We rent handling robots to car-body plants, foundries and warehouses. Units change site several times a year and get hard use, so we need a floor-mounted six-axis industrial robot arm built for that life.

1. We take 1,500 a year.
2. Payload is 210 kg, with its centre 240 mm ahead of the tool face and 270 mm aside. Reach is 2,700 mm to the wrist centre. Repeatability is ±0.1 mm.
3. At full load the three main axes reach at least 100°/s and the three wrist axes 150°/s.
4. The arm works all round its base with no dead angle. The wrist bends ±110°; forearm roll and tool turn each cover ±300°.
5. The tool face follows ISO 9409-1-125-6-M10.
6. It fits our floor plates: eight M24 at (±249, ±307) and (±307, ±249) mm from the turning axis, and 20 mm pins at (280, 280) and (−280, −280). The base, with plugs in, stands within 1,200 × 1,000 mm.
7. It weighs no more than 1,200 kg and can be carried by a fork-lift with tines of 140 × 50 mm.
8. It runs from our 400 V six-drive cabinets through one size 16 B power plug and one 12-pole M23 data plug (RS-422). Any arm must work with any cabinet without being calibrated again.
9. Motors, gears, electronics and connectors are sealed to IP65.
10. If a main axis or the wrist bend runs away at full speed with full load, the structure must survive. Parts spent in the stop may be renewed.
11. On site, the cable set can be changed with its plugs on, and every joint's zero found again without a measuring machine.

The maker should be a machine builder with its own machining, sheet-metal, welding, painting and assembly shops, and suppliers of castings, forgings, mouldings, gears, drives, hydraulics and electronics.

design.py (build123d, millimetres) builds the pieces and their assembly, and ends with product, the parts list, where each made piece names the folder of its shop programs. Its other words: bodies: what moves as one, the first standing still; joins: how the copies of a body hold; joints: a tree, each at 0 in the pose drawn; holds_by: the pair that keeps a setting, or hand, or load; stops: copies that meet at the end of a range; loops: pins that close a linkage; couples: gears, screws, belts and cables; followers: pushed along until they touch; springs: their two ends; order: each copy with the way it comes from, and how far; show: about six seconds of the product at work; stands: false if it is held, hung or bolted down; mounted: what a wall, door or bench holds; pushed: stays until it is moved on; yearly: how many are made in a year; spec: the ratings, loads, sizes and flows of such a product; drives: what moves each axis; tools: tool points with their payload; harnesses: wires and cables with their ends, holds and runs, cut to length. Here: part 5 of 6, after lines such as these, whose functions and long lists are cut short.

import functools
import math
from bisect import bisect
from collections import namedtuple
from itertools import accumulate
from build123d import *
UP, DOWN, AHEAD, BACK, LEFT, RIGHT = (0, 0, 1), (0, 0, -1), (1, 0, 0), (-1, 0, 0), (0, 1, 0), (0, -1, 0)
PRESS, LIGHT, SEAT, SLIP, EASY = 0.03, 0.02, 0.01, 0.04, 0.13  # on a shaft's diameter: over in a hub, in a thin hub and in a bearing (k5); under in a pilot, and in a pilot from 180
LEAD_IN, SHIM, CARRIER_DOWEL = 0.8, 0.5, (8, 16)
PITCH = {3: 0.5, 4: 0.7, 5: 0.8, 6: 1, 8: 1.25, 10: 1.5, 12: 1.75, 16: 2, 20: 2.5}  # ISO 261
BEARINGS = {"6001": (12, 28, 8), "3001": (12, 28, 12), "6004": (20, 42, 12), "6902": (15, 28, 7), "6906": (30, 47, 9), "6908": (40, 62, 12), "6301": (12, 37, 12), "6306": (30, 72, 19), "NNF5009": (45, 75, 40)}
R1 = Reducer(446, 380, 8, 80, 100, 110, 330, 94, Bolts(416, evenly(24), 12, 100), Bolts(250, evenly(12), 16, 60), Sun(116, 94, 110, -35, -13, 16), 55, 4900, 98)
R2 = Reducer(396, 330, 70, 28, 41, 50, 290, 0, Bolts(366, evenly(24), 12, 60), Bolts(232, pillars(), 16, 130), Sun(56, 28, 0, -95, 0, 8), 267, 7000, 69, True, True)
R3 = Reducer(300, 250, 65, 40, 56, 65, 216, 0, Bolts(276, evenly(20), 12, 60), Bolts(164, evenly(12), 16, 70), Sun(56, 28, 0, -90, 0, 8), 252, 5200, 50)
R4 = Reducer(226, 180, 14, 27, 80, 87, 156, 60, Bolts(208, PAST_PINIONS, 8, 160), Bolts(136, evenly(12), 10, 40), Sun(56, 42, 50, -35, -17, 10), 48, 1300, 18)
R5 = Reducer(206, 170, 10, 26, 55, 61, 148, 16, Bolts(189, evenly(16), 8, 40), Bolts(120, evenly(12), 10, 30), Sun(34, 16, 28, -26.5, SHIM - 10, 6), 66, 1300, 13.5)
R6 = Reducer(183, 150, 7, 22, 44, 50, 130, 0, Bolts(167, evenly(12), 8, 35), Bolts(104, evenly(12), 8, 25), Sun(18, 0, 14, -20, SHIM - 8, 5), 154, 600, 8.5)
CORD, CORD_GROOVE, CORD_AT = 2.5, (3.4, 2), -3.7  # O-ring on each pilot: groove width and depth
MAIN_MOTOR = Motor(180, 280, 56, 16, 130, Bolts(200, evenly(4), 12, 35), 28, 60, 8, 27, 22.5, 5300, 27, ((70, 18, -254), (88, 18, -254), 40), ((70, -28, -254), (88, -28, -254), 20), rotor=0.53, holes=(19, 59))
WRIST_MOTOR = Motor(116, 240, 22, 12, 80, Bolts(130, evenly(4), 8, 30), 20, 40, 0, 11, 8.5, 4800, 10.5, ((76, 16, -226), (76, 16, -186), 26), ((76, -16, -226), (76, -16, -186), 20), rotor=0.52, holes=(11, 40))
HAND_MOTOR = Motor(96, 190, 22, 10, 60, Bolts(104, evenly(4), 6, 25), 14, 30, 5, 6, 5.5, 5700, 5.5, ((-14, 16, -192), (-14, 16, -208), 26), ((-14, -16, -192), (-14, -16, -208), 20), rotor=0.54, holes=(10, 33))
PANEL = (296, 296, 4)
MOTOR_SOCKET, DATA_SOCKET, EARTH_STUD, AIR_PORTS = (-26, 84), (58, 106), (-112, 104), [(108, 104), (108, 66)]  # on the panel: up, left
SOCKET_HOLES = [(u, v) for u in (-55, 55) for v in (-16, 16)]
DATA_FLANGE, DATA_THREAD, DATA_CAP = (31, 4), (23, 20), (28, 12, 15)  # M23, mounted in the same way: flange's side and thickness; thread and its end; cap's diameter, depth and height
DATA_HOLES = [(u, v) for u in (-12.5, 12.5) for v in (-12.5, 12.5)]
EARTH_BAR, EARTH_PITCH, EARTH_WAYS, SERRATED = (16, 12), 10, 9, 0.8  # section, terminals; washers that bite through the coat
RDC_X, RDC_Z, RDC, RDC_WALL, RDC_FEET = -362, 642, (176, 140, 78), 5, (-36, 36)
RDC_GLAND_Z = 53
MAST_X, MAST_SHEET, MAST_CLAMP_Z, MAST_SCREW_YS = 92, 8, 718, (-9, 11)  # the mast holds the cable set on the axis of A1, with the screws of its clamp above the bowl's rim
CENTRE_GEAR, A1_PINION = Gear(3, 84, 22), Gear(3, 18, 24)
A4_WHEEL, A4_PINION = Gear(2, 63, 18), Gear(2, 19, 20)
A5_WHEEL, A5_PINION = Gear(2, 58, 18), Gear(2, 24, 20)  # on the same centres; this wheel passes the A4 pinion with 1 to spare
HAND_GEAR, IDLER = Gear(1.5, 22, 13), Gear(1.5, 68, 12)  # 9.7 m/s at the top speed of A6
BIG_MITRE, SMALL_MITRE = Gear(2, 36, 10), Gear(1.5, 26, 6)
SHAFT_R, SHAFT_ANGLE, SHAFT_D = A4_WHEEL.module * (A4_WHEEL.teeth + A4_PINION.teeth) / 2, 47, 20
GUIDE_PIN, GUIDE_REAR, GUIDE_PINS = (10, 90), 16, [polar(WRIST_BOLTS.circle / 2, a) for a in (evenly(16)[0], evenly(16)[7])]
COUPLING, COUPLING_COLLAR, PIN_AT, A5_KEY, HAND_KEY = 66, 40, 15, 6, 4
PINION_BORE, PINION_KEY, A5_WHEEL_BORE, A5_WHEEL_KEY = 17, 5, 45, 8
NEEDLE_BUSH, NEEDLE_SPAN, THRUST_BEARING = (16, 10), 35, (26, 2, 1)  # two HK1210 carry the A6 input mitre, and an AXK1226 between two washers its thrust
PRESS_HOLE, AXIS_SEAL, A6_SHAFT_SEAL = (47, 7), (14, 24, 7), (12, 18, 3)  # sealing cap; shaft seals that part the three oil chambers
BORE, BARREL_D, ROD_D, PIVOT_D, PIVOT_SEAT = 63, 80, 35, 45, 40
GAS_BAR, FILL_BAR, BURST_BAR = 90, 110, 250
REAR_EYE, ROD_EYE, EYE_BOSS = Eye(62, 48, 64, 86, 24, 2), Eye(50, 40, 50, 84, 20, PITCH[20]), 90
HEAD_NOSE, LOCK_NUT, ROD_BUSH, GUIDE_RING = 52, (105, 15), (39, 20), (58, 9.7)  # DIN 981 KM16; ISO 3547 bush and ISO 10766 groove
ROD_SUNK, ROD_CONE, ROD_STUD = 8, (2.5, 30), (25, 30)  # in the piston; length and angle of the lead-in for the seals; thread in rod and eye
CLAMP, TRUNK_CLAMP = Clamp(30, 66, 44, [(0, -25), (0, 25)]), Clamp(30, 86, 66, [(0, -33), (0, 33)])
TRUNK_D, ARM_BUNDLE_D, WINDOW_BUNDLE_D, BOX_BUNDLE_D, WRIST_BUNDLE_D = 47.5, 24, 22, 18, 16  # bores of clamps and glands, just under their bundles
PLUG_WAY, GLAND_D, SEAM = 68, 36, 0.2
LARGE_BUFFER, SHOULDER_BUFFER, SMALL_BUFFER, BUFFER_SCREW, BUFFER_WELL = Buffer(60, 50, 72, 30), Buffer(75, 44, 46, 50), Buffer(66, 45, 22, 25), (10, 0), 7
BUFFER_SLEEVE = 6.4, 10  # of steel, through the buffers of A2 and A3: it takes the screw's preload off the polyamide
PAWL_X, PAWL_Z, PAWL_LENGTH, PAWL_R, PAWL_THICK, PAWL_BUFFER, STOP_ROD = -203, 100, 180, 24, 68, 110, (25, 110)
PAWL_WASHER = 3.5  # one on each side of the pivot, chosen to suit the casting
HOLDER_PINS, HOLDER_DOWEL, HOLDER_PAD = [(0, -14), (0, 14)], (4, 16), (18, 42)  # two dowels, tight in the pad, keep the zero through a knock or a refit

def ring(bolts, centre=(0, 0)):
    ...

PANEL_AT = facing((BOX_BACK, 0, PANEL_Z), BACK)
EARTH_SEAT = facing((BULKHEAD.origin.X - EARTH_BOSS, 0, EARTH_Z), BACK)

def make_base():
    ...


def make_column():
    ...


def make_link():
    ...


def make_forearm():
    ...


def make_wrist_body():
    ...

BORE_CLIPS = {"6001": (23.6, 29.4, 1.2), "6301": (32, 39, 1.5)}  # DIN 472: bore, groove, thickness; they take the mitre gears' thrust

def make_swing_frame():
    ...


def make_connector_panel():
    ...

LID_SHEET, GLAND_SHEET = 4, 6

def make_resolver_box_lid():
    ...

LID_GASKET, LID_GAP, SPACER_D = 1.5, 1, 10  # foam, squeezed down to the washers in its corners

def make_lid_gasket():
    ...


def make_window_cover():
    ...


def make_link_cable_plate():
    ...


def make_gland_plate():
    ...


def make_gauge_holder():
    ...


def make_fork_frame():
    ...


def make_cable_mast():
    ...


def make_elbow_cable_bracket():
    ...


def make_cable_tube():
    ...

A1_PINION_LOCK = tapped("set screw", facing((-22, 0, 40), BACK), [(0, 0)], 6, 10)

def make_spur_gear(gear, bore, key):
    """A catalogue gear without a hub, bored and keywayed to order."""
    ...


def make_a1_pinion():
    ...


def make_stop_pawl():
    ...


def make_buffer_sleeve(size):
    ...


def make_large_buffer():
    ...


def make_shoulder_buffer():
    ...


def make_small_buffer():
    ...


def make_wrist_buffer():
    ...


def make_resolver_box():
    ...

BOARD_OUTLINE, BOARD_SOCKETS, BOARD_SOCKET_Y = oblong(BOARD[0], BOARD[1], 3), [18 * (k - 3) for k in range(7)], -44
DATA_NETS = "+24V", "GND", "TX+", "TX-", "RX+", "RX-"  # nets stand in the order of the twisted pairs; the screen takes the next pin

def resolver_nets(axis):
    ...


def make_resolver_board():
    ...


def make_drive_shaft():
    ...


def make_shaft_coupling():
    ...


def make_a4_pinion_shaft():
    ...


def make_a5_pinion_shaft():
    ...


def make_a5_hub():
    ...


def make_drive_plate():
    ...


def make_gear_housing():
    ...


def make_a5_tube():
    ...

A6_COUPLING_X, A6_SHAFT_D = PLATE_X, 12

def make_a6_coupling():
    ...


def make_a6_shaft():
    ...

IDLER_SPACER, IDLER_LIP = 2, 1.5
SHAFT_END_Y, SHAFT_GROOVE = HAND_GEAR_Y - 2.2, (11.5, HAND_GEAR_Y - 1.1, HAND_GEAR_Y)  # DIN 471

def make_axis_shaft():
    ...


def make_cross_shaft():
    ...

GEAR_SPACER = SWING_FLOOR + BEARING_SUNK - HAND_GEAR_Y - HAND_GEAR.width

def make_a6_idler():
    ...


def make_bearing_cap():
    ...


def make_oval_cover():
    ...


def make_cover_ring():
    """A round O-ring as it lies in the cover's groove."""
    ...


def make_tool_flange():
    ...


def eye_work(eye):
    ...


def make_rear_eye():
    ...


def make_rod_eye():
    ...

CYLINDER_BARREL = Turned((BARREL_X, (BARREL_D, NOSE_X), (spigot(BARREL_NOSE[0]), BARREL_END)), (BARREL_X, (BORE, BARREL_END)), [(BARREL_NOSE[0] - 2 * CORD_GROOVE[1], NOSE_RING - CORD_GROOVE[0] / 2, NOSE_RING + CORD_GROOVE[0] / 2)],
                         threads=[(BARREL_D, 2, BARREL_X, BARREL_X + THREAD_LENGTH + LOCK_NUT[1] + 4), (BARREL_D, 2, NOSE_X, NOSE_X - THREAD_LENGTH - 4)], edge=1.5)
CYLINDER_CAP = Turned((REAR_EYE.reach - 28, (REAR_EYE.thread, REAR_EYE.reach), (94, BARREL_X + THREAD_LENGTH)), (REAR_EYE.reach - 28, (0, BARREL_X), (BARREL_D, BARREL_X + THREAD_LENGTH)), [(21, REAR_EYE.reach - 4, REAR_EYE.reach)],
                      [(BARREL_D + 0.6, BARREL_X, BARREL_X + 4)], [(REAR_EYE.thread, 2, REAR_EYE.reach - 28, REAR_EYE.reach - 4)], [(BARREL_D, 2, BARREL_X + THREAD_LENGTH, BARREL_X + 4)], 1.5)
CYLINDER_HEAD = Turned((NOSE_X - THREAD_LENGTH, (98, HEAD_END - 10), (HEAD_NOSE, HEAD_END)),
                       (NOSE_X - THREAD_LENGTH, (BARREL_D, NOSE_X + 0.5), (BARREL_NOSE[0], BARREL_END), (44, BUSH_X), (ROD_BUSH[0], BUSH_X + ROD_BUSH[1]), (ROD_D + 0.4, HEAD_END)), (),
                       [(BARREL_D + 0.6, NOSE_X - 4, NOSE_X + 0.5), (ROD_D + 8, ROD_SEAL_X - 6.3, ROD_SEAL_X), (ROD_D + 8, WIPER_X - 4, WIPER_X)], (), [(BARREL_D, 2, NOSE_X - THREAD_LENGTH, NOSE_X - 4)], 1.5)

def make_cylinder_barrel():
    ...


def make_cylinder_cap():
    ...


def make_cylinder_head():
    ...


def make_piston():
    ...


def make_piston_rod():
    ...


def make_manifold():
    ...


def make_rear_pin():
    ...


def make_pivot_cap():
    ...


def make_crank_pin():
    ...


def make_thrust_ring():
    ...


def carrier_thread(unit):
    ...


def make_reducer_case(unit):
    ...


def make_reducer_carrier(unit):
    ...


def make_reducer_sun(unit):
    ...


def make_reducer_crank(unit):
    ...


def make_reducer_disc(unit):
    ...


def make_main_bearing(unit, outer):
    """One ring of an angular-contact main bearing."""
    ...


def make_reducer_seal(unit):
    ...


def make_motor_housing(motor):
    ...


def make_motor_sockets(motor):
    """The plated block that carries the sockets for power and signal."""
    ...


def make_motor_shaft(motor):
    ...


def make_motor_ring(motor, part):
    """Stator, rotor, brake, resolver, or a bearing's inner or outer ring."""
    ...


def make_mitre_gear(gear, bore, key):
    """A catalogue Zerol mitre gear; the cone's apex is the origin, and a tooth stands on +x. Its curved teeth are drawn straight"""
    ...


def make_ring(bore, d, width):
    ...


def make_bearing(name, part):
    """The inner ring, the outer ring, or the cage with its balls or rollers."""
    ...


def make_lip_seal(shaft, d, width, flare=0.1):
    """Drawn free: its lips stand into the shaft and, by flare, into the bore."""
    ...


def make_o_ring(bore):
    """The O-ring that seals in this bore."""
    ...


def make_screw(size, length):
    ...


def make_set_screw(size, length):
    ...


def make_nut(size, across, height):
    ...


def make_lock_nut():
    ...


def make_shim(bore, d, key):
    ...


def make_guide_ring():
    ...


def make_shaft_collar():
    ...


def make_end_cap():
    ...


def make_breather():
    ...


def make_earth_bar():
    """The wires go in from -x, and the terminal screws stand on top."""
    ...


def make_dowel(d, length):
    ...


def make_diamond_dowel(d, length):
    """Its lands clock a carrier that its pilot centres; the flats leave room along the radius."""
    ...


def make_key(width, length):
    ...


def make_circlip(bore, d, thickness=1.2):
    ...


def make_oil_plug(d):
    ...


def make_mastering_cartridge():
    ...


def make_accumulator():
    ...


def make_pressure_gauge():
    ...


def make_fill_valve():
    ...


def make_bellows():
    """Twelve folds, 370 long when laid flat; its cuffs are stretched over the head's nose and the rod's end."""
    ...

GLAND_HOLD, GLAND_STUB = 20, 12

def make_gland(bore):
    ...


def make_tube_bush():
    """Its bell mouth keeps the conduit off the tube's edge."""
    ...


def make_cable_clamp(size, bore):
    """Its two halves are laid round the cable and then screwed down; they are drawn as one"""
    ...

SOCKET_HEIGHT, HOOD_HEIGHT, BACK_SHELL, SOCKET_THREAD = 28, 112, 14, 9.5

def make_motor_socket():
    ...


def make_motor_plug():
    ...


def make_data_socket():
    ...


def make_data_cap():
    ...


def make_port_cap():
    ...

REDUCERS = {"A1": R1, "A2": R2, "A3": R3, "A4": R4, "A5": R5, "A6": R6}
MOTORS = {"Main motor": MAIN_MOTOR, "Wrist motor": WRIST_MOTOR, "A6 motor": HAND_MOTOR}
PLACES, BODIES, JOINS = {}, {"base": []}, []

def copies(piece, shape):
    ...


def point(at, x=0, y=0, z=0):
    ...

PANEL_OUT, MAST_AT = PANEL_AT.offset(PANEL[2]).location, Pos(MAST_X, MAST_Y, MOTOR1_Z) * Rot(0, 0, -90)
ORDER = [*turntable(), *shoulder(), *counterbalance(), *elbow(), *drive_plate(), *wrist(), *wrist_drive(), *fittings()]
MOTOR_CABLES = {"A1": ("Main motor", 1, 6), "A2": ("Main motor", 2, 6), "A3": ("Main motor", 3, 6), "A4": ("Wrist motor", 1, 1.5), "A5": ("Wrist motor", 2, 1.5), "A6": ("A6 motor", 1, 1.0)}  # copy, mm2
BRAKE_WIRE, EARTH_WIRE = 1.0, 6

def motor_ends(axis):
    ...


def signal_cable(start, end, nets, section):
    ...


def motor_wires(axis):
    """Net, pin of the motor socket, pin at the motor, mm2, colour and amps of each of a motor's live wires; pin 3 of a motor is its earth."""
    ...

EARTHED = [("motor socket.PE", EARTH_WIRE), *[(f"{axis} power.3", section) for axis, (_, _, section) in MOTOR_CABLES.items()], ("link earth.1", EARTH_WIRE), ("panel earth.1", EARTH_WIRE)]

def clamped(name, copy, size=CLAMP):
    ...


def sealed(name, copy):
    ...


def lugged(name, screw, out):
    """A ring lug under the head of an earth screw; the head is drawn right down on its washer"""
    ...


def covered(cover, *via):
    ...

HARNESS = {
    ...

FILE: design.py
    "ends": {
        "motor socket": {"on": "Connector panel-1", "drawn": "Motor socket-1", "by": "heavy-duty 31", "at": point(PANEL_AT.location, *MOTOR_SOCKET, -BACK_SHELL), "out": list(AHEAD), "amps": 25},
        "data socket": {"on": "Connector panel-1", "drawn": "Data socket-1", "by": "M23 12", "at": point(PANEL_AT.location, *DATA_SOCKET, -DATA_FLANGE[1]), "out": list(AHEAD)},
        "earth bar": {"on": "Earth bar-1", "by": "ferrule", "at": point(EARTH_SEAT.location, -EARTH_BAR[0] / 2, 0, SERRATED + EARTH_BAR[1] / 2), "out": list(DOWN), "row": list(RIGHT), "pitch": EARTH_PITCH},
        "panel earth": lugged("panel", "Screw M8x30", RIGHT),
        "link earth": lugged("link", "Screw M8x16", DOWN),
        **{f"J{k}": {"board": "Resolver board-1", "ref": f"J{k}", "keyed": "label and length"} for k in range(1, 8)},
        **{name: end for axis in MOTOR_CABLES for name, end in motor_ends(axis).items()},
    },
    "holds": {
        "base": clamped("base", "Trunk clamp-2", TRUNK_CLAMP), "mast": clamped("mast", "Trunk clamp-1", TRUNK_CLAMP), "side": clamped("side", "Side clamp-1"), "loop": clamped("loop", "Side clamp-2"), "flank": clamped("flank", "Arm clamp-1"),
        **{name: sealed(name, f"Gland-{k + 1}") for k, name in enumerate(("tail", "mouth", "head", "arm"))}, "box": sealed("box", "Box gland-1"), "window": sealed("window", "Window gland-1") | {"after": "Window gland-1"},
        "panel fork": {"at": [-366, 97, 90], "along": [1, 0.1, -0.4]},
        "mast fork": {"at": [-6, 3, MAST_CLAMP_Z + 47], "along": [-0.35, 0.2, 0.9]},
        "column fork": {"at": [-170, 70, 762], "along": [-0.85, 0.3, -0.4]},
        "box fork": {"at": [-356, 150, 695], "along": [-0.25, -1, 0]},
        "board fork": {"at": [RDC_X, 52, RDC_Z + RDC_GLAND_Z], "along": [0, -1, 0]},
        "link fork": {"at": [350, -222, 1560], "along": [0, 0.1, 1]},
        "arm fork": {"at": [758, -85, 1909], "along": [0, 1, 0]},
        "elbow fork": {"at": [640, 245, 1895], "along": [-1, 0, -0.15]},
        "wrist fork": {"at": [150, 150, 1900], "along": [-0.5, -0.6, -0.6]},
    },
    "runs": [
        covered("sleeve", "motor socket", 110, "panel fork"), ["data socket", 230, "panel fork"], covered("ties", "earth bar", 250, [-335, 5, 135], [-410, 55, 110], "panel fork"), ["panel earth", 290, [-455, 10, 50], [-420, -10, 80], [-425, 70, 100], "panel fork"],
        # Through A1 the trunk lies loose in a polyamide conduit, which swivels in its holders; their stars grip the wires, and each wire takes the twist by itself.
        # 520 of it lie on the axis: 355 degrees a metre, within the 386 of the screened cable and the 720 of the phase wires.
        covered("sleeve", "panel fork", 56, "base"), covered("conduit 36", "base", 932, [-170, 90, 60], [-50, 32, 78], [0, 0, 180], [0, 0, 420], "mast"),
        covered("black braid", "mast", 48, "mast fork", 215, [-75, 35, 805], "column fork"),
        covered("orange sleeve", "mast fork", 415, [-35, 110, 810], [-75, 250, 750], [-125, 235, 683], "A1 power"),
        covered("orange sleeve", "mast fork", 520, [-15, 100, 816], [30, 260, 758], [100, 355, 672], "A2 power"),
        covered("sleeve", "column fork", 290, [-250, 150, 725], [-310, 200, 700], "box fork"), ["box fork", 57, "box", 42, "board fork"],
        ["A1 signal", 295, [-215, 215, 688], [-305, 225, 694], "box fork"],
        ["A2 signal", 660, [20, 340, 635], [-200, 280, 680], [-320, 225, 694], "box fork"],
        *[["board fork", 118 + 3 * abs(x) // 7, [RDC_X + 0.85 * x, -12, 708 + abs(x) // 10], f"J{k + 1}"] for k, x in enumerate(BOARD_SOCKETS)],
        covered("black braid", "column fork", 520, [-236, 92, 650], [-285, 65, 535], [-322, -40, 492], "tail"),
        # Behind the side clamp the bundle bows out, round the lower accumulator, which comes down when the link leans back.
        # Two yellow bands on the set, which aren't drawn, mark where the loop's clamp and the link's gland grip it, 415 apart.
        covered("black sleeve", "tail", 515, [-302, -250, 465], [-235, -305, 390], [-130, -300, 362], "side", 122, "loop", 415, [235, -246, 378], [305, -236, 342], [352, -228, 400], "mouth"),
        covered("black braid", "mouth", 1035, [315, -240, 700], [332, -272, 1050], "link fork", 178, [350, -215, 1650], "head"), ["link fork", 240, [385, -225, 1690], [396, -216, 1745], "link earth"],
        covered("black sleeve", "head", 610, [385, -315, 1835], [520, -310, 1900], [700, -240, 1914], "arm"),
        covered("sleeve", "arm", 68, "arm fork", 250, "window"), covered("sleeve", "arm fork", 105, "A6 power"), ["arm fork", 150, "A6 signal"],
        covered("black sleeve", "window", 144, [700, 220, 1906], "elbow fork", 390, [450, 190, 1935], "flank", 150, "wrist fork"),
        covered("black sleeve", "elbow fork", 175, "A3 power"), ["elbow fork", 220, "A3 signal"],
        covered("black sleeve", "wrist fork", 280, [120, -20, 1865], "A4 power"), ["wrist fork", 295, [120, 10, 1865], "A4 signal"],
        covered("black sleeve", "wrist fork", 170, [120, 85, 1865], "A5 power"), ["wrist fork", 185, [120, 110, 1865], "A5 signal"],
    ],
    "wires": [[net, f"motor socket.{pin}", f"{axis} power.{end}", f"{section} mm2 flex 600 V {colour}", amps] for axis in MOTOR_CABLES for net, pin, end, section, colour, amps in motor_wires(axis)]
    + [["PE", f"earth bar.{k}", end, f"{section} mm2 flex 600 V green-yellow", 0] for k, (end, section) in enumerate(EARTHED, 1)],
    "cables": [*[signal_cable(f"J{k}", f"A{k} signal", resolver_nets(k), 0.14) for k in range(1, 7)], signal_cable("data socket", "J7", DATA_NETS, 0.14)],
}
FLOOR_CABLE = {  # its first stretch only, and without the data cable and the earth lead beside it
    "name": "Floor cable",
    "ends": {"plug": {"on": "Motor socket-1", "drawn": "Motor plug-1", "by": "heavy-duty 31", "at": point(PANEL_OUT, *MOTOR_SOCKET, SOCKET_HEIGHT + HOOD_HEIGHT), "out": list(BACK), "amps": 25},
             "cabinet": {"by": "open", "at": [-785, 84, 14], "out": [0.2, 0, 1]}},
    "runs": [["plug", 232, [-745, 84, 92], "cabinet"]],
    "cables": [{"kind": "31x1.0 flexible motor cable 600 V", "d": 28, "from": "plug", "to": "cabinet",
                "cores": [*[[net, pin, pin, f"{colour} {section} mm2", amps] for axis in MOTOR_CABLES for net, pin, _, section, colour, amps in motor_wires(axis)], ["PE", "PE", "PE", f"green-yellow {EARTH_WIRE} mm2", 0]]}],
}

if __name__ == "__main__":
    assembly = Compound(children=[
        *copies("Base", make_base()),  # Base
        *copies("Column", make_column()),  # Column
        *copies("Link", make_link()),  # Link
        *copies("Forearm", make_forearm()),  # Forearm
        *copies("Wrist body", make_wrist_body()),  # Wrist body
        *copies("Swing frame", make_swing_frame()),  # Swing frame
        *copies("Drive plate", make_drive_plate()),  # Drive plate
        *copies("Gear housing", make_gear_housing()),  # Gear housing
        *copies("Oval cover", make_oval_cover()),  # Oval cover
        *copies("Bearing cap", make_bearing_cap()),  # Bearing cap
        *copies("Tool flange", make_tool_flange()),  # Tool flange
        *copies("Connector panel", make_connector_panel()),  # Connector panel
        *copies("Fork frame", make_fork_frame()),  # Fork frame
        *copies("Stop pawl", make_stop_pawl()),  # Stop pawl
        *copies("Large buffer", make_large_buffer()),  # Large buffer
        *copies("Shoulder buffer", make_shoulder_buffer()),  # Shoulder buffer
        *copies("Small buffer", make_small_buffer()),  # Small buffer
        *copies("Wrist buffer", make_wrist_buffer()),  # Wrist buffer
        *copies("Cable tube", make_cable_tube()),  # Cable tube
        *copies("Cable mast", make_cable_mast()),  # Cable mast
        *copies("Link cable plate", make_link_cable_plate()),  # Link cable plate
        *copies("Elbow cable bracket", make_elbow_cable_bracket()),  # Elbow cable bracket
        *copies("Window cover", make_window_cover()),  # Window cover
        *copies("Resolver box", make_resolver_box()),  # Resolver box
        *copies("Resolver box lid", make_resolver_box_lid()),  # Resolver box lid
        *copies("Resolver board", make_resolver_board()),  # Resolver board
        *copies("A4 pinion shaft", make_a4_pinion_shaft()),  # A4 pinion shaft
        *copies("A5 pinion shaft", make_a5_pinion_shaft()),  # A5 pinion shaft
        *copies("A5 hub", make_a5_hub()),  # A5 hub
        *copies("Drive shaft", make_drive_shaft()),  # Drive shaft
        *copies("Shaft coupling", make_shaft_coupling()),  # Shaft coupling
        *copies("A5 tube", make_a5_tube()),  # A5 tube
        *copies("A6 coupling", make_a6_coupling()),  # A6 coupling
        *copies("Axis shaft", make_axis_shaft()),  # Axis shaft
        *copies("Cross shaft", make_cross_shaft()),  # Cross shaft
        *copies("A6 shaft", make_a6_shaft()),  # A6 shaft
        *copies("Piston rod", make_piston_rod()),  # Piston rod
        *copies("Piston", make_piston()),  # Piston
        *copies("Thrust ring", make_thrust_ring()),  # Thrust ring
        *copies("Cylinder cap", make_cylinder_cap()),  # Cylinder cap
        *copies("Cylinder head", make_cylinder_head()),  # Cylinder head
        *copies("Manifold", make_manifold()),  # Manifold
        *copies("Pivot cap", make_pivot_cap()),  # Pivot cap
        *copies("Rear eye", make_rear_eye()),  # Rear eye
        *copies("Rod eye", make_rod_eye()),  # Rod eye
        *copies("Cylinder barrel", make_cylinder_barrel()),  # Cylinder barrel
        *copies("Rear pin", make_rear_pin()),  # Rear pin
        *copies("Crank pin", make_crank_pin()),  # Crank pin
        *copies("Gauge holder", make_gauge_holder()),  # Gauge holder
        *copies("Lid gasket", make_lid_gasket()),  # Lid gasket
        *copies("Gland plate", make_gland_plate()),  # Gland plate
        *copies("A1 reducer case", make_reducer_case(R1)),  # A1 reducer case
        *copies("A1 reducer carrier", make_reducer_carrier(R1)),  # A1 reducer carrier
        *copies("A1 reducer sun", make_reducer_sun(R1)),  # A1 reducer sun
        *copies("A1 reducer crank", make_reducer_crank(R1)),  # A1 reducer crank
        *copies("A1 reducer disc", make_reducer_disc(R1)),  # A1 reducer disc
        *copies("A1 reducer outer race", make_main_bearing(R1, outer=True)),  # A1 reducer outer race
        *copies("A1 reducer inner race", make_main_bearing(R1, outer=False)),  # A1 reducer inner race
        *copies("A1 reducer seal", make_reducer_seal(R1)),  # A1 reducer seal
        *copies("A2 reducer case", make_reducer_case(R2)),  # A2 reducer case
        *copies("A2 reducer carrier", make_reducer_carrier(R2)),  # A2 reducer carrier
        *copies("A2 reducer sun", make_reducer_sun(R2)),  # A2 reducer sun
        *copies("A2 reducer crank", make_reducer_crank(R2)),  # A2 reducer crank
        *copies("A2 reducer disc", make_reducer_disc(R2)),  # A2 reducer disc
        *copies("A2 reducer outer race", make_main_bearing(R2, outer=True)),  # A2 reducer outer race
        *copies("A2 reducer inner race", make_main_bearing(R2, outer=False)),  # A2 reducer inner race
        *copies("A2 reducer seal", make_reducer_seal(R2)),  # A2 reducer seal
        *copies("A3 reducer case", make_reducer_case(R3)),  # A3 reducer case
        *copies("A3 reducer carrier", make_reducer_carrier(R3)),  # A3 reducer carrier
        *copies("A3 reducer sun", make_reducer_sun(R3)),  # A3 reducer sun
        *copies("A3 reducer crank", make_reducer_crank(R3)),  # A3 reducer crank
        *copies("A3 reducer disc", make_reducer_disc(R3)),  # A3 reducer disc
        *copies("A3 reducer outer race", make_main_bearing(R3, outer=True)),  # A3 reducer outer race
        *copies("A3 reducer inner race", make_main_bearing(R3, outer=False)),  # A3 reducer inner race
        *copies("A3 reducer seal", make_reducer_seal(R3)),  # A3 reducer seal
        *copies("A4 reducer case", make_reducer_case(R4)),  # A4 reducer case
        *copies("A4 reducer carrier", make_reducer_carrier(R4)),  # A4 reducer carrier
        *copies("A4 reducer sun", make_reducer_sun(R4)),  # A4 reducer sun
        *copies("A4 reducer crank", make_reducer_crank(R4)),  # A4 reducer crank
        *copies("A4 reducer disc", make_reducer_disc(R4)),  # A4 reducer disc
        *copies("A4 reducer outer race", make_main_bearing(R4, outer=True)),  # A4 reducer outer race
        *copies("A4 reducer inner race", make_main_bearing(R4, outer=False)),  # A4 reducer inner race
        *copies("A4 reducer seal", make_reducer_seal(R4)),  # A4 reducer seal
        *copies("A5 reducer case", make_reducer_case(R5)),  # A5 reducer case
        *copies("A5 reducer carrier", make_reducer_carrier(R5)),  # A5 reducer carrier
        *copies("A5 reducer sun", make_reducer_sun(R5)),  # A5 reducer sun
        *copies("A5 reducer crank", make_reducer_crank(R5)),  # A5 reducer crank
        *copies("A5 reducer disc", make_reducer_disc(R5)),  # A5 reducer disc
        *copies("A5 reducer outer race", make_main_bearing(R5, outer=True)),  # A5 reducer outer race
        *copies("A5 reducer inner race", make_main_bearing(R5, outer=False)),  # A5 reducer inner race
        *copies("A5 reducer seal", make_reducer_seal(R5)),  # A5 reducer seal
        *copies("A6 reducer case", make_reducer_case(R6)),  # A6 reducer case
        *copies("A6 reducer carrier", make_reducer_carrier(R6)),  # A6 reducer carrier
        *copies("A6 reducer sun", make_reducer_sun(R6)),  # A6 reducer sun
        *copies("A6 reducer crank", make_reducer_crank(R6)),  # A6 reducer crank
        *copies("A6 reducer disc", make_reducer_disc(R6)),  # A6 reducer disc
        *copies("A6 reducer outer race", make_main_bearing(R6, outer=True)),  # A6 reducer outer race
        *copies("A6 reducer inner race", make_main_bearing(R6, outer=False)),  # A6 reducer inner race
        *copies("A6 reducer seal", make_reducer_seal(R6)),  # A6 reducer seal
        *copies("Main motor housing", make_motor_housing(MAIN_MOTOR)),  # Main motor housing
        *copies("Main motor sockets", make_motor_sockets(MAIN_MOTOR)),  # Main motor sockets
        *copies("Main motor stator", make_motor_ring(MAIN_MOTOR, "stator")),  # Main motor stator
        *copies("Main motor rotor", make_motor_ring(MAIN_MOTOR, "rotor")),  # Main motor rotor
        *copies("Main motor shaft", make_motor_shaft(MAIN_MOTOR)),  # Main motor shaft
        *copies("Main motor brake", make_motor_ring(MAIN_MOTOR, "brake")),  # Main motor brake
        *copies("Main motor resolver", make_motor_ring(MAIN_MOTOR, "resolver")),  # Main motor resolver
        *copies("Main motor outer race", make_motor_ring(MAIN_MOTOR, "outer")),  # Main motor outer race
        *copies("Main motor inner race", make_motor_ring(MAIN_MOTOR, "inner")),  # Main motor inner race
        *copies("Wrist motor housing", make_motor_housing(WRIST_MOTOR)),  # Wrist motor housing
        *copies("Wrist motor sockets", make_motor_sockets(WRIST_MOTOR)),  # Wrist motor sockets
        *copies("Wrist motor stator", make_motor_ring(WRIST_MOTOR, "stator")),  # Wrist motor stator
        *copies("Wrist motor rotor", make_motor_ring(WRIST_MOTOR, "rotor")),  # Wrist motor rotor
        *copies("Wrist motor shaft", make_motor_shaft(WRIST_MOTOR)),  # Wrist motor shaft
        *copies("Wrist motor brake", make_motor_ring(WRIST_MOTOR, "brake")),  # Wrist motor brake
        *copies("Wrist motor resolver", make_motor_ring(WRIST_MOTOR, "resolver")),  # Wrist motor resolver
        *copies("Wrist motor outer race", make_motor_ring(WRIST_MOTOR, "outer")),  # Wrist motor outer race
        *copies("Wrist motor inner race", make_motor_ring(WRIST_MOTOR, "inner")),  # Wrist motor inner race
        *copies("A6 motor housing", make_motor_housing(HAND_MOTOR)),  # A6 motor housing
        *copies("A6 motor sockets", make_motor_sockets(HAND_MOTOR)),  # A6 motor sockets
        *copies("A6 motor stator", make_motor_ring(HAND_MOTOR, "stator")),  # A6 motor stator
        *copies("A6 motor rotor", make_motor_ring(HAND_MOTOR, "rotor")),  # A6 motor rotor
        *copies("A6 motor shaft", make_motor_shaft(HAND_MOTOR)),  # A6 motor shaft
        *copies("A6 motor brake", make_motor_ring(HAND_MOTOR, "brake")),  # A6 motor brake
        *copies("A6 motor resolver", make_motor_ring(HAND_MOTOR, "resolver")),  # A6 motor resolver
        *copies("A6 motor outer race", make_motor_ring(HAND_MOTOR, "outer")),  # A6 motor outer race
        *copies("A6 motor inner race", make_motor_ring(HAND_MOTOR, "inner")),  # A6 motor inner race
        *copies("Screw M12x100", make_screw(12, 100)),  # Screw M12x100
        *copies("Screw M16x60", make_screw(16, 60)),  # Screw M16x60
        *copies("Screw M6x50", make_screw(6, 50)),  # Screw M6x50
        *copies("Screw M8x16", make_screw(8, 16)),  # Screw M8x16
        *copies("Screw M12x35", make_screw(12, 35)),  # Screw M12x35
        *copies("Screw M16x130", make_screw(16, 130)),  # Screw M16x130
        *copies("Screw M12x60", make_screw(12, 60)),  # Screw M12x60
        *copies("Screw M20x45", make_screw(20, 45)),  # Screw M20x45
        *copies("Screw M6x100", make_screw(6, 100)),  # Screw M6x100
        *copies("Screw M8x20", make_screw(8, 20)),  # Screw M8x20
        *copies("Screw M12x30", make_screw(12, 30)),  # Screw M12x30
        *copies("Screw M16x70", make_screw(16, 70)),  # Screw M16x70
        *copies("Screw M8x30", make_screw(8, 30)),  # Screw M8x30
        *copies("Screw M6x25", make_screw(6, 25)),  # Screw M6x25
        *copies("Screw M10x40", make_screw(10, 40)),  # Screw M10x40
        *copies("Screw M8x40", make_screw(8, 40)),  # Screw M8x40
        *copies("Screw M10x30", make_screw(10, 30)),  # Screw M10x30
        *copies("Screw M6x16", make_screw(6, 16)),  # Screw M6x16
        *copies("Screw M8x35", make_screw(8, 35)),  # Screw M8x35
        *copies("Screw M8x25", make_screw(8, 25)),  # Screw M8x25
        *copies("Screw M8x110", make_screw(8, 110)),  # Screw M8x110
        *copies("Screw M8x160", make_screw(8, 160)),  # Screw M8x160
        *copies("Screw M6x12", make_screw(6, 12)),  # Screw M6x12
        *copies("Screw M6x55", make_screw(6, 55)),  # Screw M6x55
        *copies("Screw M6x80", make_screw(6, 80)),  # Screw M6x80
        *copies("Screw M3x8", make_screw(3, 8)),  # Screw M3x8
        *copies("Screw M4x12", make_screw(4, 12)),  # Screw M4x12
        *copies("Screw M5x16", make_screw(5, 16)),  # Screw M5x16
        *copies("Screw M5x20", make_screw(5, 20)),  # Screw M5x20
        *copies("Set screw M6x8", make_set_screw(6, 8)),  # Set screw M6x8
        *copies("Set screw M10x30", make_set_screw(10, 30)),  # Set screw M10x30
        *copies("Set screw M12x35", make_set_screw(12, 35)),  # Set screw M12x35
        *copies("Set screw M6x6", make_set_screw(6, 6)),  # Set screw M6x6
        *copies("Dowel 8x16", make_diamond_dowel(*CARRIER_DOWEL)),  # Dowel 8x16
        *copies("Dowel 4x16", make_dowel(*HOLDER_DOWEL)),  # Dowel 4x16
        *copies("Dowel 4x24", make_dowel(4, 24)),  # Dowel 4x24
        *copies("Dowel 10x90", make_dowel(*GUIDE_PIN)),  # Dowel 10x90
        *copies("Dowel 12x30", make_dowel(12, 30)),  # Dowel 12x30
        *copies("Key 6x25", make_key(6, 25)),  # Key 6x25
        *copies("Key 4x10", make_key(4, 10)),  # Key 4x10
        *copies("Key 4x12", make_key(4, 12)),  # Key 4x12
        *copies("Key 5x16", make_key(5, 16)),  # Key 5x16
        *copies("Key 6x12", make_key(6, 12)),  # Key 6x12
        *copies("Key 8x16", make_key(8, 16)),  # Key 8x16
        *copies("Key 5x10", make_key(5, 10)),  # Key 5x10
        *copies("O-ring 380", make_o_ring(380)),  # O-ring 380
        *copies("O-ring 149", make_o_ring(149)),  # O-ring 149
        *copies("O-ring 330", make_o_ring(330)),  # O-ring 330
        *copies("O-ring 274", make_o_ring(274)),  # O-ring 274
        *copies("O-ring 30", make_o_ring(30)),  # O-ring 30
        *copies("O-ring 74", make_o_ring(74)),  # O-ring 74
        *copies("O-ring 250", make_o_ring(250)),  # O-ring 250
        *copies("O-ring 180", make_o_ring(180)),  # O-ring 180
        *copies("O-ring 170", make_o_ring(170)),  # O-ring 170
        *copies("O-ring 150", make_o_ring(150)),  # O-ring 150
        *copies("O-ring 60", make_o_ring(60)),  # O-ring 60
        *copies("O-ring 142", make_o_ring(142)),  # O-ring 142
        *copies("O-ring 114", make_o_ring(114)),  # O-ring 114
        *copies("O-ring 22", make_o_ring(22)),  # O-ring 22
        *copies("Cover O-ring", make_cover_ring()),  # Cover O-ring
        *copies("Bearing 6001 inner ring", make_bearing("6001", "inner ring")),  # Bearing 6001 inner ring
        *copies("Bearing 6001 cage", make_bearing("6001", "cage")),  # Bearing 6001 cage
        *copies("Bearing 6001 outer ring", make_bearing("6001", "outer ring")),  # Bearing 6001 outer ring
        *copies("Bearing 3001 inner ring", make_bearing("3001", "inner ring")),  # Bearing 3001 inner ring
        *copies("Bearing 3001 cage", make_bearing("3001", "cage")),  # Bearing 3001 cage
        *copies("Bearing 3001 outer ring", make_bearing("3001", "outer ring")),  # Bearing 3001 outer ring
        *copies("Bearing 6004 inner ring", make_bearing("6004", "inner ring")),  # Bearing 6004 inner ring
        *copies("Bearing 6004 cage", make_bearing("6004", "cage")),  # Bearing 6004 cage
        *copies("Bearing 6004 outer ring", make_bearing("6004", "outer ring")),  # Bearing 6004 outer ring
        *copies("Bearing 6902 inner ring", make_bearing("6902", "inner ring")),  # Bearing 6902 inner ring
        *copies("Bearing 6902 cage", make_bearing("6902", "cage")),  # Bearing 6902 cage
        *copies("Bearing 6902 outer ring", make_bearing("6902", "outer ring")),  # Bearing 6902 outer ring
        *copies("Bearing 6906 inner ring", make_bearing("6906", "inner ring")),  # Bearing 6906 inner ring
        *copies("Bearing 6906 cage", make_bearing("6906", "cage")),  # Bearing 6906 cage
        *copies("Bearing 6906 outer ring", make_bearing("6906", "outer ring")),  # Bearing 6906 outer ring
        *copies("Bearing 6908 inner ring", make_bearing("6908", "inner ring")),  # Bearing 6908 inner ring
        *copies("Bearing 6908 cage", make_bearing("6908", "cage")),  # Bearing 6908 cage
        *copies("Bearing 6908 outer ring", make_bearing("6908", "outer ring")),  # Bearing 6908 outer ring
        *copies("Bearing 6301 inner ring", make_bearing("6301", "inner ring")),  # Bearing 6301 inner ring
        *copies("Bearing 6301 cage", make_bearing("6301", "cage")),  # Bearing 6301 cage
        *copies("Bearing 6301 outer ring", make_bearing("6301", "outer ring")),  # Bearing 6301 outer ring
        *copies("Bearing 6306 inner ring", make_bearing("6306", "inner ring")),  # Bearing 6306 inner ring
        *copies("Bearing 6306 cage", make_bearing("6306", "cage")),  # Bearing 6306 cage
        *copies("Bearing 6306 outer ring", make_bearing("6306", "outer ring")),  # Bearing 6306 outer ring
        *copies("Bearing NNF5009 inner ring", make_bearing("NNF5009", "inner ring")),  # Bearing NNF5009 inner ring
        *copies("Bearing NNF5009 cage", make_bearing("NNF5009", "cage")),  # Bearing NNF5009 cage
        *copies("Bearing NNF5009 outer ring", make_bearing("NNF5009", "outer ring")),  # Bearing NNF5009 outer ring
        *copies("Centre gear", make_spur_gear(CENTRE_GEAR, R1.sun.seat, R1.sun.key)),  # Centre gear
        *copies("A1 pinion", make_a1_pinion()),  # A1 pinion
        *copies("A4 pinion", make_spur_gear(A4_PINION, PINION_BORE, PINION_KEY)),  # A4 pinion
        *copies("A5 pinion", make_spur_gear(A5_PINION, PINION_BORE, PINION_KEY)),  # A5 pinion
        *copies("A4 wheel", make_spur_gear(A4_WHEEL, R4.sun.seat, R4.sun.key)),  # A4 wheel
        *copies("A5 wheel", make_spur_gear(A5_WHEEL, A5_WHEEL_BORE, A5_WHEEL_KEY)),  # A5 wheel
        *copies("A6 spur gear", make_spur_gear(HAND_GEAR, 12, HAND_KEY)),  # A6 spur gear
        *copies("A6 idler", make_a6_idler()),  # A6 idler
        *copies("Large mitre gear", make_mitre_gear(BIG_MITRE, 28, 6)),  # Large mitre gear
        *copies("Small mitre gear", make_mitre_gear(SMALL_MITRE, 14, 5)),  # Small mitre gear
        *copies("Small mitre pinion", make_mitre_gear(SMALL_MITRE, A6_SHAFT_D - 0.02, 4)),  # Small mitre pinion
        *copies("Needle bush", make_ring(A6_SHAFT_D + SLIP, *NEEDLE_BUSH)),  # Needle bush
        *copies("Thrust cage", make_ring(A6_SHAFT_D + 0.1, *THRUST_BEARING[:2])),  # Thrust cage
        *copies("Thrust race", make_ring(A6_SHAFT_D + 0.1, THRUST_BEARING[0], THRUST_BEARING[2])),  # Thrust race
        *copies("Pinion shim", make_ring(A6_SHAFT_D + 0.1, 24, SHIM - SLIP)),  # Pinion shim
        *copies("Thrust washer", make_ring(A6_SHAFT_D + 0.1, 24, 1.45)),  # Thrust washer
        *copies("Large shim", make_shim(28, 40, 6)),  # Large shim
        *copies("Small shim", make_shim(14, 20, 5)),  # Small shim
        *copies("Shaft collar", make_shaft_collar()),  # Shaft collar
        *copies("Seal race", make_ring(30, 35, 20)),  # Seal race
        *copies("End cap", make_end_cap()),  # End cap
        *copies("Idler spacer", make_ring(12.1, 17, IDLER_SPACER)),  # Idler spacer
        *copies("Gear spacer", make_ring(12.1, 17, GEAR_SPACER)),  # Gear spacer
        *copies("Circlip", make_circlip(19, 25)),  # Circlip
        *copies("Small circlip", make_circlip(SHAFT_GROOVE[0], 15.5, 1)),  # Small circlip
        *copies("Bore circlip", make_circlip(*BORE_CLIPS["6001"])),  # Bore circlip
        *copies("Large bore circlip", make_circlip(*BORE_CLIPS["6301"])),  # Large bore circlip
        *copies("Lid spacer", make_ring(5.3, SPACER_D, LID_GAP)),  # Lid spacer
        *copies("Shoulder buffer sleeve", make_buffer_sleeve(SHOULDER_BUFFER)),  # Shoulder buffer sleeve
        *copies("Small buffer sleeve", make_buffer_sleeve(SMALL_BUFFER)),  # Small buffer sleeve
        *copies("Pinion seal", make_lip_seal(SHAFT_D, 35, 7)),  # Pinion seal
        *copies("A5 tube seal", make_lip_seal(35, R4.hollow, 10)),  # A5 tube seal
        *copies("A6 shaft seal", make_lip_seal(*A6_SHAFT_SEAL)),  # A6 shaft seal
        *copies("Axis shaft seal", make_lip_seal(*AXIS_SEAL)),  # Axis shaft seal
        *copies("Tube seal", make_lip_seal(90, 110, 12)),  # Tube seal
        *copies("Rod seal", make_lip_seal(ROD_D, ROD_D + 8, 6, 0.3)),  # Rod seal
        *copies("Rod wiper", make_lip_seal(ROD_D, ROD_D + 8, 3.8, 0.3)),  # Rod wiper
        *copies("Rod bush", make_ring(ROD_D + 0.06, ROD_BUSH[0] + 2 * PRESS, ROD_BUSH[1])),  # Rod bush
        *copies("Rod stud", make_dowel(ROD_EYE.thread, sum(ROD_STUD))),  # Rod stud
        *copies("Guide ring", make_guide_ring()),  # Guide ring
        *copies("Lock nut", make_lock_nut()),  # Lock nut
        *copies("Breather", make_breather()),  # Breather
        *copies("Piston seal", make_lip_seal(BORE - 10, BORE, 7.6, 0.5)),  # Piston seal
        *copies("Bellows", make_bellows()),  # Bellows
        *copies("Accumulator", make_accumulator()),  # Accumulator
        *copies("Pressure gauge", make_pressure_gauge()),  # Pressure gauge
        *copies("Fill valve", make_fill_valve()),  # Fill valve
        *copies("Stop rod", make_dowel(STOP_ROD[0] + 0.02, STOP_ROD[1])),  # Stop rod

        *copies("Pawl washer", make_ring(STOP_ROD[0] + 0.4, 44, PAWL_WASHER)),  # Pawl washer
        *copies("Mastering cartridge", make_mastering_cartridge()),  # Mastering cartridge
        *copies("Oil plug M16", make_oil_plug(16)),  # Oil plug M16
        *copies("Oil plug M10", make_oil_plug(10)),  # Oil plug M10
        *copies("Gland", make_gland(ARM_BUNDLE_D)),  # Gland
        *copies("Box gland", make_gland(BOX_BUNDLE_D)),  # Box gland
        *copies("Window gland", make_gland(WINDOW_BUNDLE_D)),  # Window gland
        *copies("Gland nut", make_nut(GLAND_D, 41, GLAND_STUB - GLAND_SHEET)),  # Gland nut
        *copies("Tube bush", make_tube_bush()),  # Tube bush
        *copies("Trunk clamp", make_cable_clamp(TRUNK_CLAMP, TRUNK_D)),  # Trunk clamp
        *copies("Side clamp", make_cable_clamp(CLAMP, ARM_BUNDLE_D)),  # Side clamp
        *copies("Arm clamp", make_cable_clamp(CLAMP, WRIST_BUNDLE_D)),  # Arm clamp
        *copies("Motor socket", make_motor_socket()),  # Motor socket
        *copies("Motor plug", make_motor_plug()),  # Motor plug
        *copies("Data socket", make_data_socket()),  # Data socket
        *copies("Data cap", make_data_cap()),  # Data cap
        *copies("Port cap", make_port_cap()),  # Port cap
        *copies("Earth nut", make_nut(8, 13, 6.8)),  # Earth nut
        *copies("Earth bar", make_earth_bar()),  # Earth bar
        *copies("Serrated washer", make_ring(8.4, 15, SERRATED)),  # Serrated washer
    ])

ORANGE, BLACK, DARK_RED = "#f2690f paint", "#1c1c1e paint", "#6a1216 paint"
IRON, CAST_ALLOY, GEAR_STEEL, SHAFT_STEEL, PLAIN_STEEL = "ductile iron", "aluminium A356", "case-hardening steel 16MnCr5", "alloy steel 42CrMo4", "mild steel S235"
MADE = {
    "Base": (IRON, ORANGE), "Column": (IRON, ORANGE), "Link": (IRON, ORANGE), "Forearm": (CAST_ALLOY, ORANGE), "Wrist body": (IRON, ORANGE), "Swing frame": (IRON, ORANGE),
    "Drive plate": (CAST_ALLOY, ORANGE), "Gear housing": (CAST_ALLOY, ORANGE), "Oval cover": (CAST_ALLOY, ORANGE), "Bearing cap": ("aluminium 6061-T6", ORANGE), "Tool flange": (SHAFT_STEEL, "blackened steel"),
    "Connector panel": (PLAIN_STEEL, BLACK), "Fork frame": ("structural steel S355", DARK_RED), "Stop pawl": (SHAFT_STEEL, "blackened steel"), **{f"{name} buffer": ("PA6", "white plastic") for name in ("Large", "Shoulder", "Small")},
    "Cable tube": ("stainless steel 304", "stainless steel"), "Cable mast": (PLAIN_STEEL, BLACK), "Link cable plate": (PLAIN_STEEL, ORANGE), "Elbow cable bracket": (PLAIN_STEEL, ORANGE), "Window cover": (PLAIN_STEEL, ORANGE),
    "Resolver box": (CAST_ALLOY, BLACK), "Resolver box lid": ("aluminium 5052-H32", BLACK), "Resolver board": ("FR4", "green plastic"),
    "A4 pinion shaft": (GEAR_STEEL, "steel"), "A5 pinion shaft": (GEAR_STEEL, "steel"), "Drive shaft": ("structural steel S355", "steel"),
    **{name: (SHAFT_STEEL, "steel") for name in ("A5 hub", "Shaft coupling", "A5 tube", "A6 coupling", "Axis shaft", "Cross shaft")},
    "A6 shaft": ("hardened shaft steel", "steel"), "Piston rod": ("hardened shaft steel", "chrome"), "Piston": ("cast iron", "cast iron"), "Thrust ring": ("phosphor bronze", "bronze"),
    **{name: ("steel C45", BLACK) for name in ("Cylinder cap", "Cylinder head", "Manifold", "Pivot cap")},
    "Rear eye": (IRON, BLACK), "Rod eye": (IRON, BLACK), "Cylinder barrel": ("structural steel S355", BLACK), "Rear pin": (SHAFT_STEEL, "blackened steel"), "Crank pin": (SHAFT_STEEL, ORANGE),
    "Gauge holder": (PLAIN_STEEL, ORANGE), "Lid gasket": ("foam", "black rubber"), "Gland plate": (PLAIN_STEEL, ORANGE), "Wrist buffer": ("PA6", "black plastic"),
}


def bought(name, finish, material, grams=None, threads=None):
    return {"bought": name, "finish": finish, "material": material} | ({"grams": round(grams)} if grams else {}) | ({"threads": threads} if threads else {})


def stud(d, pitch, reach):
    return [{"male": True, "d": d, "pitch": pitch, "from": [0, 0, 0], "to": [0, 0, -reach]}]


def nuts(bolts, start, end):
    return [{"male": False, "d": bolts.size, "pitch": PITCH[bolts.size], "from": [x, y, start], "to": [x, y, end]} for x, y in ring(bolts)]


def planned(shape=None, *holes):
    """The threads by which two made pieces screw together."""
    turned = [{"male": male, "d": d, "pitch": pitch, "from": [0, 0, a], "to": [0, 0, b]} for male, kind in ((True, "threads"), (False, "inner_threads")) for d, pitch, a, b in getattr(shape, kind, ())]
    return turned + [{"male": False, "d": h.d, "pitch": h.pitch, "from": point(h.at.location), "to": point(h.at.location, z=-h.depth)} for h in holes if getattr(h, "pitch", 0)]


def reducer_pieces(axis):
    unit = REDUCERS[axis]
    name = f"{'hollow ' * bool(unit.hollow)}two-stage cycloidal reducer {unit.d} mm, {unit.ratio}:1, {unit.newton_metres} N m, with main bearings"
    threads = {"case": nuts(unit.case_bolts, 0, unit.flange) * unit.tapped, "carrier": nuts(unit.out_bolts, unit.out, unit.out - carrier_thread(unit)) * (not unit.through)}
    shares = {"case": 0.3, "carrier": 0.42, "sun": 0, "crank": 0, "disc": 0.07, "outer race": 0, "inner race": 0, "seal": 0}
    finishes = {"case": ORANGE if axis in ("A5", "A6") else BLACK, "seal": "black rubber"}
    return {f"{axis} reducer {part}": bought(name, finishes.get(part, "steel"), "rubber FKM" if part == "seal" else "bearing steel 100Cr6", 1000 * unit.kg * share, threads.get(part)) for part, share in shares.items()}


def motor_pieces(kind):
    unit = MOTORS[kind]
    name = f"AC servo motor {unit.side} mm, 400 V, {unit.newton_metres} N m at {unit.amps} A, to {unit.rpm} rpm, with shaft seal, 24 V spring brake, resolver and thermistor"
    parts = {"housing": (0.24, BLACK, "aluminium A380"), "sockets": (0.01, "nickel", "aluminium A380"), "stator": (0.41, "copper", "electrical steel M270-35A"), "rotor": (0.13, "steel", "electrical steel M270-35A"), "shaft": (0, "steel", "steel C45"), "brake": (0.11, "blackened steel", "steel C45"),
             "resolver": (0.01, "brass", "electrical steel M270-35A"), "outer race": (0.006, "steel", "bearing steel 100Cr6"), "inner race": (0.004, "steel", "bearing steel 100Cr6")}
    return {f"{kind} {part}": bought(name, finish, material, 1000 * unit.kg * share) for part, (share, finish, material) in parts.items()}


PLANNED = {"Cylinder barrel": planned(CYLINDER_BARREL), "Cylinder cap": planned(CYLINDER_CAP), "Cylinder head": planned(CYLINDER_HEAD),
           "Rear eye": planned(None, *eye_work(REAR_EYE))}
BEARING_KINDS = {"NNF5009": "sealed cylindrical roller", "6004": "sealed deep-groove ball", "3001": "double-row angular-contact ball"}
FAST_BEARINGS = "6001", "6301", "6902", "3001"  # of the A6 train: one ring tight, the other in an H7 seat or on a pin
SPUR_GEARS = {"Centre gear": CENTRE_GEAR, "A1 pinion": A1_PINION, "A4 pinion": A4_PINION, "A4 wheel": A4_WHEEL, "A5 pinion": A5_PINION, "A5 wheel": A5_WHEEL, "A6 spur gear": HAND_GEAR, "A6 idler": IDLER}
PIECES = {
    **{name: {"folder": name.lower().replace(" ", "_"), "material": material, "finish": finish} | ({"threads": PLANNED[name]} if name in PLANNED else {}) for name, (material, finish) in MADE.items()},
    **{name: piece for axis in REDUCERS for name, piece in reducer_pieces(axis).items()},
    **{name: piece for kind in MOTORS for name, piece in motor_pieces(kind).items()},
    **{name: {"bought": "ISO4762 " + name.split()[1]} for name in PLACES if name.startswith("Screw")},
    **{name: {"bought": "ISO4026 " + name.split()[2]} for name in PLACES if name.startswith("Set screw")},
    **{name: {"bought": "ISO2338 " + name.split()[1]} for name in PLACES if name.startswith("Dowel")},
    "Dowel 8x16": bought("hardened and ground diamond dowel pin 8 x 16, shank p6, head g6", "steel", "bearing steel 100Cr6"),
    **{name: bought("parallel key DIN 6885 A " + name.split()[1], "steel", "steel C45") for name in PLACES if name.startswith("Key")},
    **{name: bought(f"ORING {int(name.split()[1]) - 2 * CORD_GROOVE[1]}x{CORD}", "black rubber", "rubber NBR") for name in PLACES if name.startswith("O-ring")},
    **{f"Bearing {name} {part}": bought(f"{BEARING_KINDS.get(name, 'deep-groove ball')} bearing {name}{' C3' * (name in FAST_BEARINGS)}, {bore}x{d}x{width}", "steel", "bearing steel 100Cr6") for name, (bore, d, width) in BEARINGS.items() for part in ("inner ring", "cage", "outer ring")},
    "Cover O-ring": bought(f"O-ring, cord {CORD}, 634 round its middle (inside diameter 199)", "black rubber", "rubber NBR"),
    **{name: bought(f"case-hardened catalogue spur gear with ground flanks, ISO 1328 grade 5, module {gear.module}, {gear.teeth} teeth, {gear.width} wide, finish-bored", "steel", GEAR_STEEL, None, planned(None, A1_PINION_LOCK) * (gear is A1_PINION))
       for name, gear in SPUR_GEARS.items()},
    "Large mitre gear": bought("hardened and ground Zerol mitre gear, module 2, 36 teeth, bore 28", "steel", GEAR_STEEL),
    "Small mitre gear": bought("hardened and ground Zerol mitre gear, module 1.5, 26 teeth, bore 14", "steel", GEAR_STEEL),
    "Small mitre pinion": bought("hardened and ground Zerol mitre gear, module 1.5, 26 teeth, bore 12", "steel", GEAR_STEEL),
    "Needle bush": bought("drawn-cup needle bearing HK1210", "steel", "bearing steel 100Cr6"),
    "Thrust cage": bought("needle roller thrust bearing AXK1226, 12x26x2", "steel", "bearing steel 100Cr6"),  # needles and cage are one ring
    "Thrust race": bought("hardened thrust bearing washer AS1226, 12x26x1", "steel", "bearing steel 100Cr6"),
    "Pinion shim": bought("shim ring 12x24, 0.5 nominal, from a set of 0.1 to 1", "steel", "spring steel"),
    "Thrust washer": bought("bronze thrust washer 12x24x1.5", "bronze", "phosphor bronze"),  # it only keeps the A6 shaft from sliding into mesh; the teeth push the other way
    "Large shim": bought("keyed shim ring 28x40, 0.5 nominal, from a set of 0.1 to 1", "steel", "spring steel"),
    "Small shim": bought("keyed shim ring 14x20, 0.5 nominal, from a set of 0.1 to 1", "steel", "spring steel"),
    "Shaft collar": bought("shaft collar DIN 705 A 12", "steel", "steel C45", None, [{"male": False, "d": 6, "pitch": PITCH[6], "from": [11, 0, 6], "to": [6, 0, 6]}]),
    "Seal race": bought("plunge-ground inner ring IR 30x35x20", "steel", "bearing steel 100Cr6"),
    "End cap": bought("rubber-coated sealing cap 47x7", "black rubber", "rubber NBR"),
    "Idler spacer": bought("spacer ring 12x17x2", "steel", "steel C45"),
    "Gear spacer": bought("spacer ring 12x17x4.5", "steel", "steel C45"),
    "Small circlip": bought("circlip DIN 471 12x1", "blackened steel", "spring steel"),
    "Circlip": bought("circlip DIN 471 20x1.2", "blackened steel", "spring steel"),
    "Bore circlip": bought("circlip DIN 472 28x1.2", "blackened steel", "spring steel"),
    "Large bore circlip": bought("circlip DIN 472 37x1.5", "blackened steel", "spring steel"),
    "Lid spacer": {"bought": "ISO7089 M5"},
    **{f"{name} buffer sleeve": bought(f"compression limiter for M6, {BUFFER_SLEEVE[1]} x {size.height - BUFFER_WELL}", "steel", "steel C45") for name, size in (("Shoulder", SHOULDER_BUFFER), ("Small", SMALL_BUFFER))},
    "Pinion seal": bought("radial shaft seal 20x35x7", "black rubber", "rubber FKM"),
    "A5 tube seal": bought("twin-lip radial shaft seal 35x60x10", "black rubber", "rubber FKM"),
    "A6 shaft seal": bought("twin-lip radial shaft seal 12x18x3", "black rubber", "rubber FKM"),
    "Axis shaft seal": bought("twin-lip radial shaft seal 14x24x7", "black rubber", "rubber FKM"),
    "Tube seal": bought("radial shaft seal 90x110x12", "black rubber", "rubber FKM"),
    "Rod seal": bought("hydraulic rod seal 35x43x6", "black rubber", "rubber NBR"),
    "Rod wiper": bought("hydraulic wiper seal 35x43x3.8", "black rubber", "rubber NBR"),
    "Rod bush": bought("wrapped bronze bush ISO 3547 35x39x20", "bronze", "phosphor bronze"),
    "Rod stud": bought("stud DIN 939 M20x30, class 10.9, rolled thread", "blackened steel", SHAFT_STEEL, None, stud(ROD_EYE.thread, ROD_EYE.pitch, -sum(ROD_STUD))),
    "Guide ring": bought("split piston guide ring 58x63x9.5, clip-on", "white plastic", "POM"),
    "Lock nut": bought("slotted lock nut DIN 981 KM16, M80x2", "blackened steel", "steel C45", None, [{"male": False, "d": BARREL_D, "pitch": 2, "from": [0, 0, 0], "to": [0, 0, LOCK_NUT[1]]}]),
    "Breather": bought("breather plug M8x1 with sintered filter", "brass", "brass C360", None, stud(8, 1, 6)),
    "Piston seal": bought("hydraulic piston seal 53x63x7.6", "black rubber", "rubber NBR"),
    "Bellows": bought("rod bellows 35/52, 70 to 330 long", "black rubber", "rubber NBR"),
    "Accumulator": bought(f"diaphragm accumulator 0.95 l, 330 bar, nitrogen at {GAS_BAR} bar, ISO 9974-2 stud with its seal", BLACK, SHAFT_STEEL, 4200, stud(18, 1.5, 12)),
    "Pressure gauge": bought(f"pressure gauge 50 mm, 400 bar, marker set to {FILL_BAR}, ISO 9974-2 stud with its seal", "stainless steel", "stainless steel 304", 140, stud(12, 1.5, 10)),
    "Fill valve": bought(f"filling coupling with cap and {BURST_BAR} bar burst disc, ISO 9974-2 stud with its seal", "zinc steel", "steel C45", None, stud(12, 1.5, 10)),
    "Stop rod": bought(f"hardened guide shaft {STOP_ROD[0]} m6 x {STOP_ROD[1]}", "chrome", "hardened shaft steel"),
    "Pawl washer": bought("polyamide washer 25x44, 3.5 nominal, from a set of 2 to 5", "white plastic", "PA6"),
    "Mastering cartridge": bought("mastering gauge cartridge M8 with cap and sprung pin, stroke 6", "zinc steel", "steel C45", None, stud(8, 1.25, 8)),
    "Oil plug M16": bought("taper screw plug DIN 906 M16x1.5", "zinc steel", "steel C45", None, stud(16, 1.5, 9)),
    "Oil plug M10": bought("taper screw plug DIN 906 M10x1", "zinc steel", "steel C45", None, stud(10, 1, 9)),
    "Gland": bought("split cable gland M36x1.5 for 20 to 27 mm", "light grey plastic", "PA6", None, stud(GLAND_D, 1.5, GLAND_STUB)),
    **{name: bought("split cable gland M36x1.5 for 16 to 23 mm", "black plastic", "PA6", None, stud(GLAND_D, 1.5, GLAND_STUB)) for name in ("Box gland", "Window gland")},  # the box's has an insert with a hole for each cable, drawn as one bore
    "Tube bush": bought("push-in insulating bush for 3 inch conduit, bore 70", "black plastic", "PA6"),
    "Gland nut": bought("split lock nut M36x1.5", "light grey plastic", "PA6", None, [{"male": False, "d": GLAND_D, "pitch": 1.5, "from": [0, 0, 0], "to": [0, 0, GLAND_STUB - GLAND_SHEET]}]),
    **{name: bought(f"split clamp block DIN 3015 for {d} mm", "black plastic", "PP") for name, d in (("Side clamp", ARM_BUNDLE_D), ("Arm clamp", WRIST_BUNDLE_D))},
    "Trunk clamp": bought("split conduit holder NW 36 on a DIN 3015 block, with swivel ring and rubber cable star", "black plastic", "PP"),  # ring and star aren't drawn
    "Motor socket": bought("heavy-duty modular bulkhead socket 16 B for rear mounting, with flange seal, lever and potted back shell, IP65, 500 V, 9 poles of 60 A, 21 of 25 A and leading PE", BLACK, "aluminium A380", 300,
                           [{"male": False, "d": 4, "pitch": PITCH[4], "from": [*p, -PANEL[2]], "to": [*p, -PANEL[2] - SOCKET_THREAD]} for p in SOCKET_HOLES]),
    "Motor plug": bought("heavy-duty modular hood plug 16 B, IP65, 500 V, 9 poles of 60 A, 21 of 25 A and leading PE", BLACK, "aluminium A380", 450),
    "Data socket": bought("M23 bulkhead socket for rear mounting, 12 poles, with flange seal, IP65", "nickel", "brass C360", 80,
                          [{"male": True, "d": DATA_THREAD[0], "pitch": 1, "from": [0, 0, 0], "to": [0, 0, DATA_THREAD[1]]},
                           *[{"male": False, "d": 3, "pitch": PITCH[3], "from": [*p, -PANEL[2]], "to": [*p, -PANEL[2] - DATA_FLANGE[1]]} for p in DATA_HOLES]]),
    "Data cap": bought("screw cap for M23 socket, IP65", "nickel", "brass C360", None, [{"male": False, "d": DATA_THREAD[0], "pitch": 1, "from": [0, 0, 0], "to": [0, 0, DATA_CAP[1]]}]),
    "Port cap": bought("capped bulkhead fitting M20x1.5 for a hose package", "nickel", "brass C360", 50, stud(20, 1.5, 6)),
    "Earth nut": {"bought": "ISO4032 M8"},
    "Earth bar": bought("earth terminal bar, 9 screw terminals to 10 mm2", "brass", "brass C360"),
    "Serrated washer": bought("serrated lock washer DIN 6798 A 8.4", "zinc steel", "spring steel"),
}


def hinge(name, carrier, moves, at, axis, *travel):
    return {"name": name, "type": "hinge", "on": carrier, "moves": moves, "at": point(at), "axis": list(axis)} | ({"range": list(travel)} if travel else {})


def reduced(axis, follower, sign=1):
    return {"follows": follower, "drive": axis, "ratio": sign * REDUCERS[axis].ratio, "between": [f"{axis} reducer sun-1", f"{axis} reducer carrier-1"], "unit": True}


def geared(follower, driver, ratio, *between):
    return {"follows": follower, "drive": driver, "ratio": ratio, "between": list(between)}


def drive(axis, kind, copy, rated, peak, speed, **more):
    return {"joint": axis, "by": [f"{kind} stator-{copy}", f"{kind} rotor-{copy}"], "rated": rated, "peak": peak, "speed": speed, "brake": True} | more


A4_STAGE, A5_STAGE = -A4_WHEEL.teeth / A4_PINION.teeth, -A5_WHEEL.teeth / A5_PINION.teeth
product = {
    "name": "Six-axis industrial robot, 210 kg, 2700 mm",
    "yearly": 1500,
    "pieces": PIECES,
    "bodies": BODIES,
    "joins": JOINS,  # screws are class 10.9; thread locker, the gear cases' oil and the counterbalance's filling aren't listed
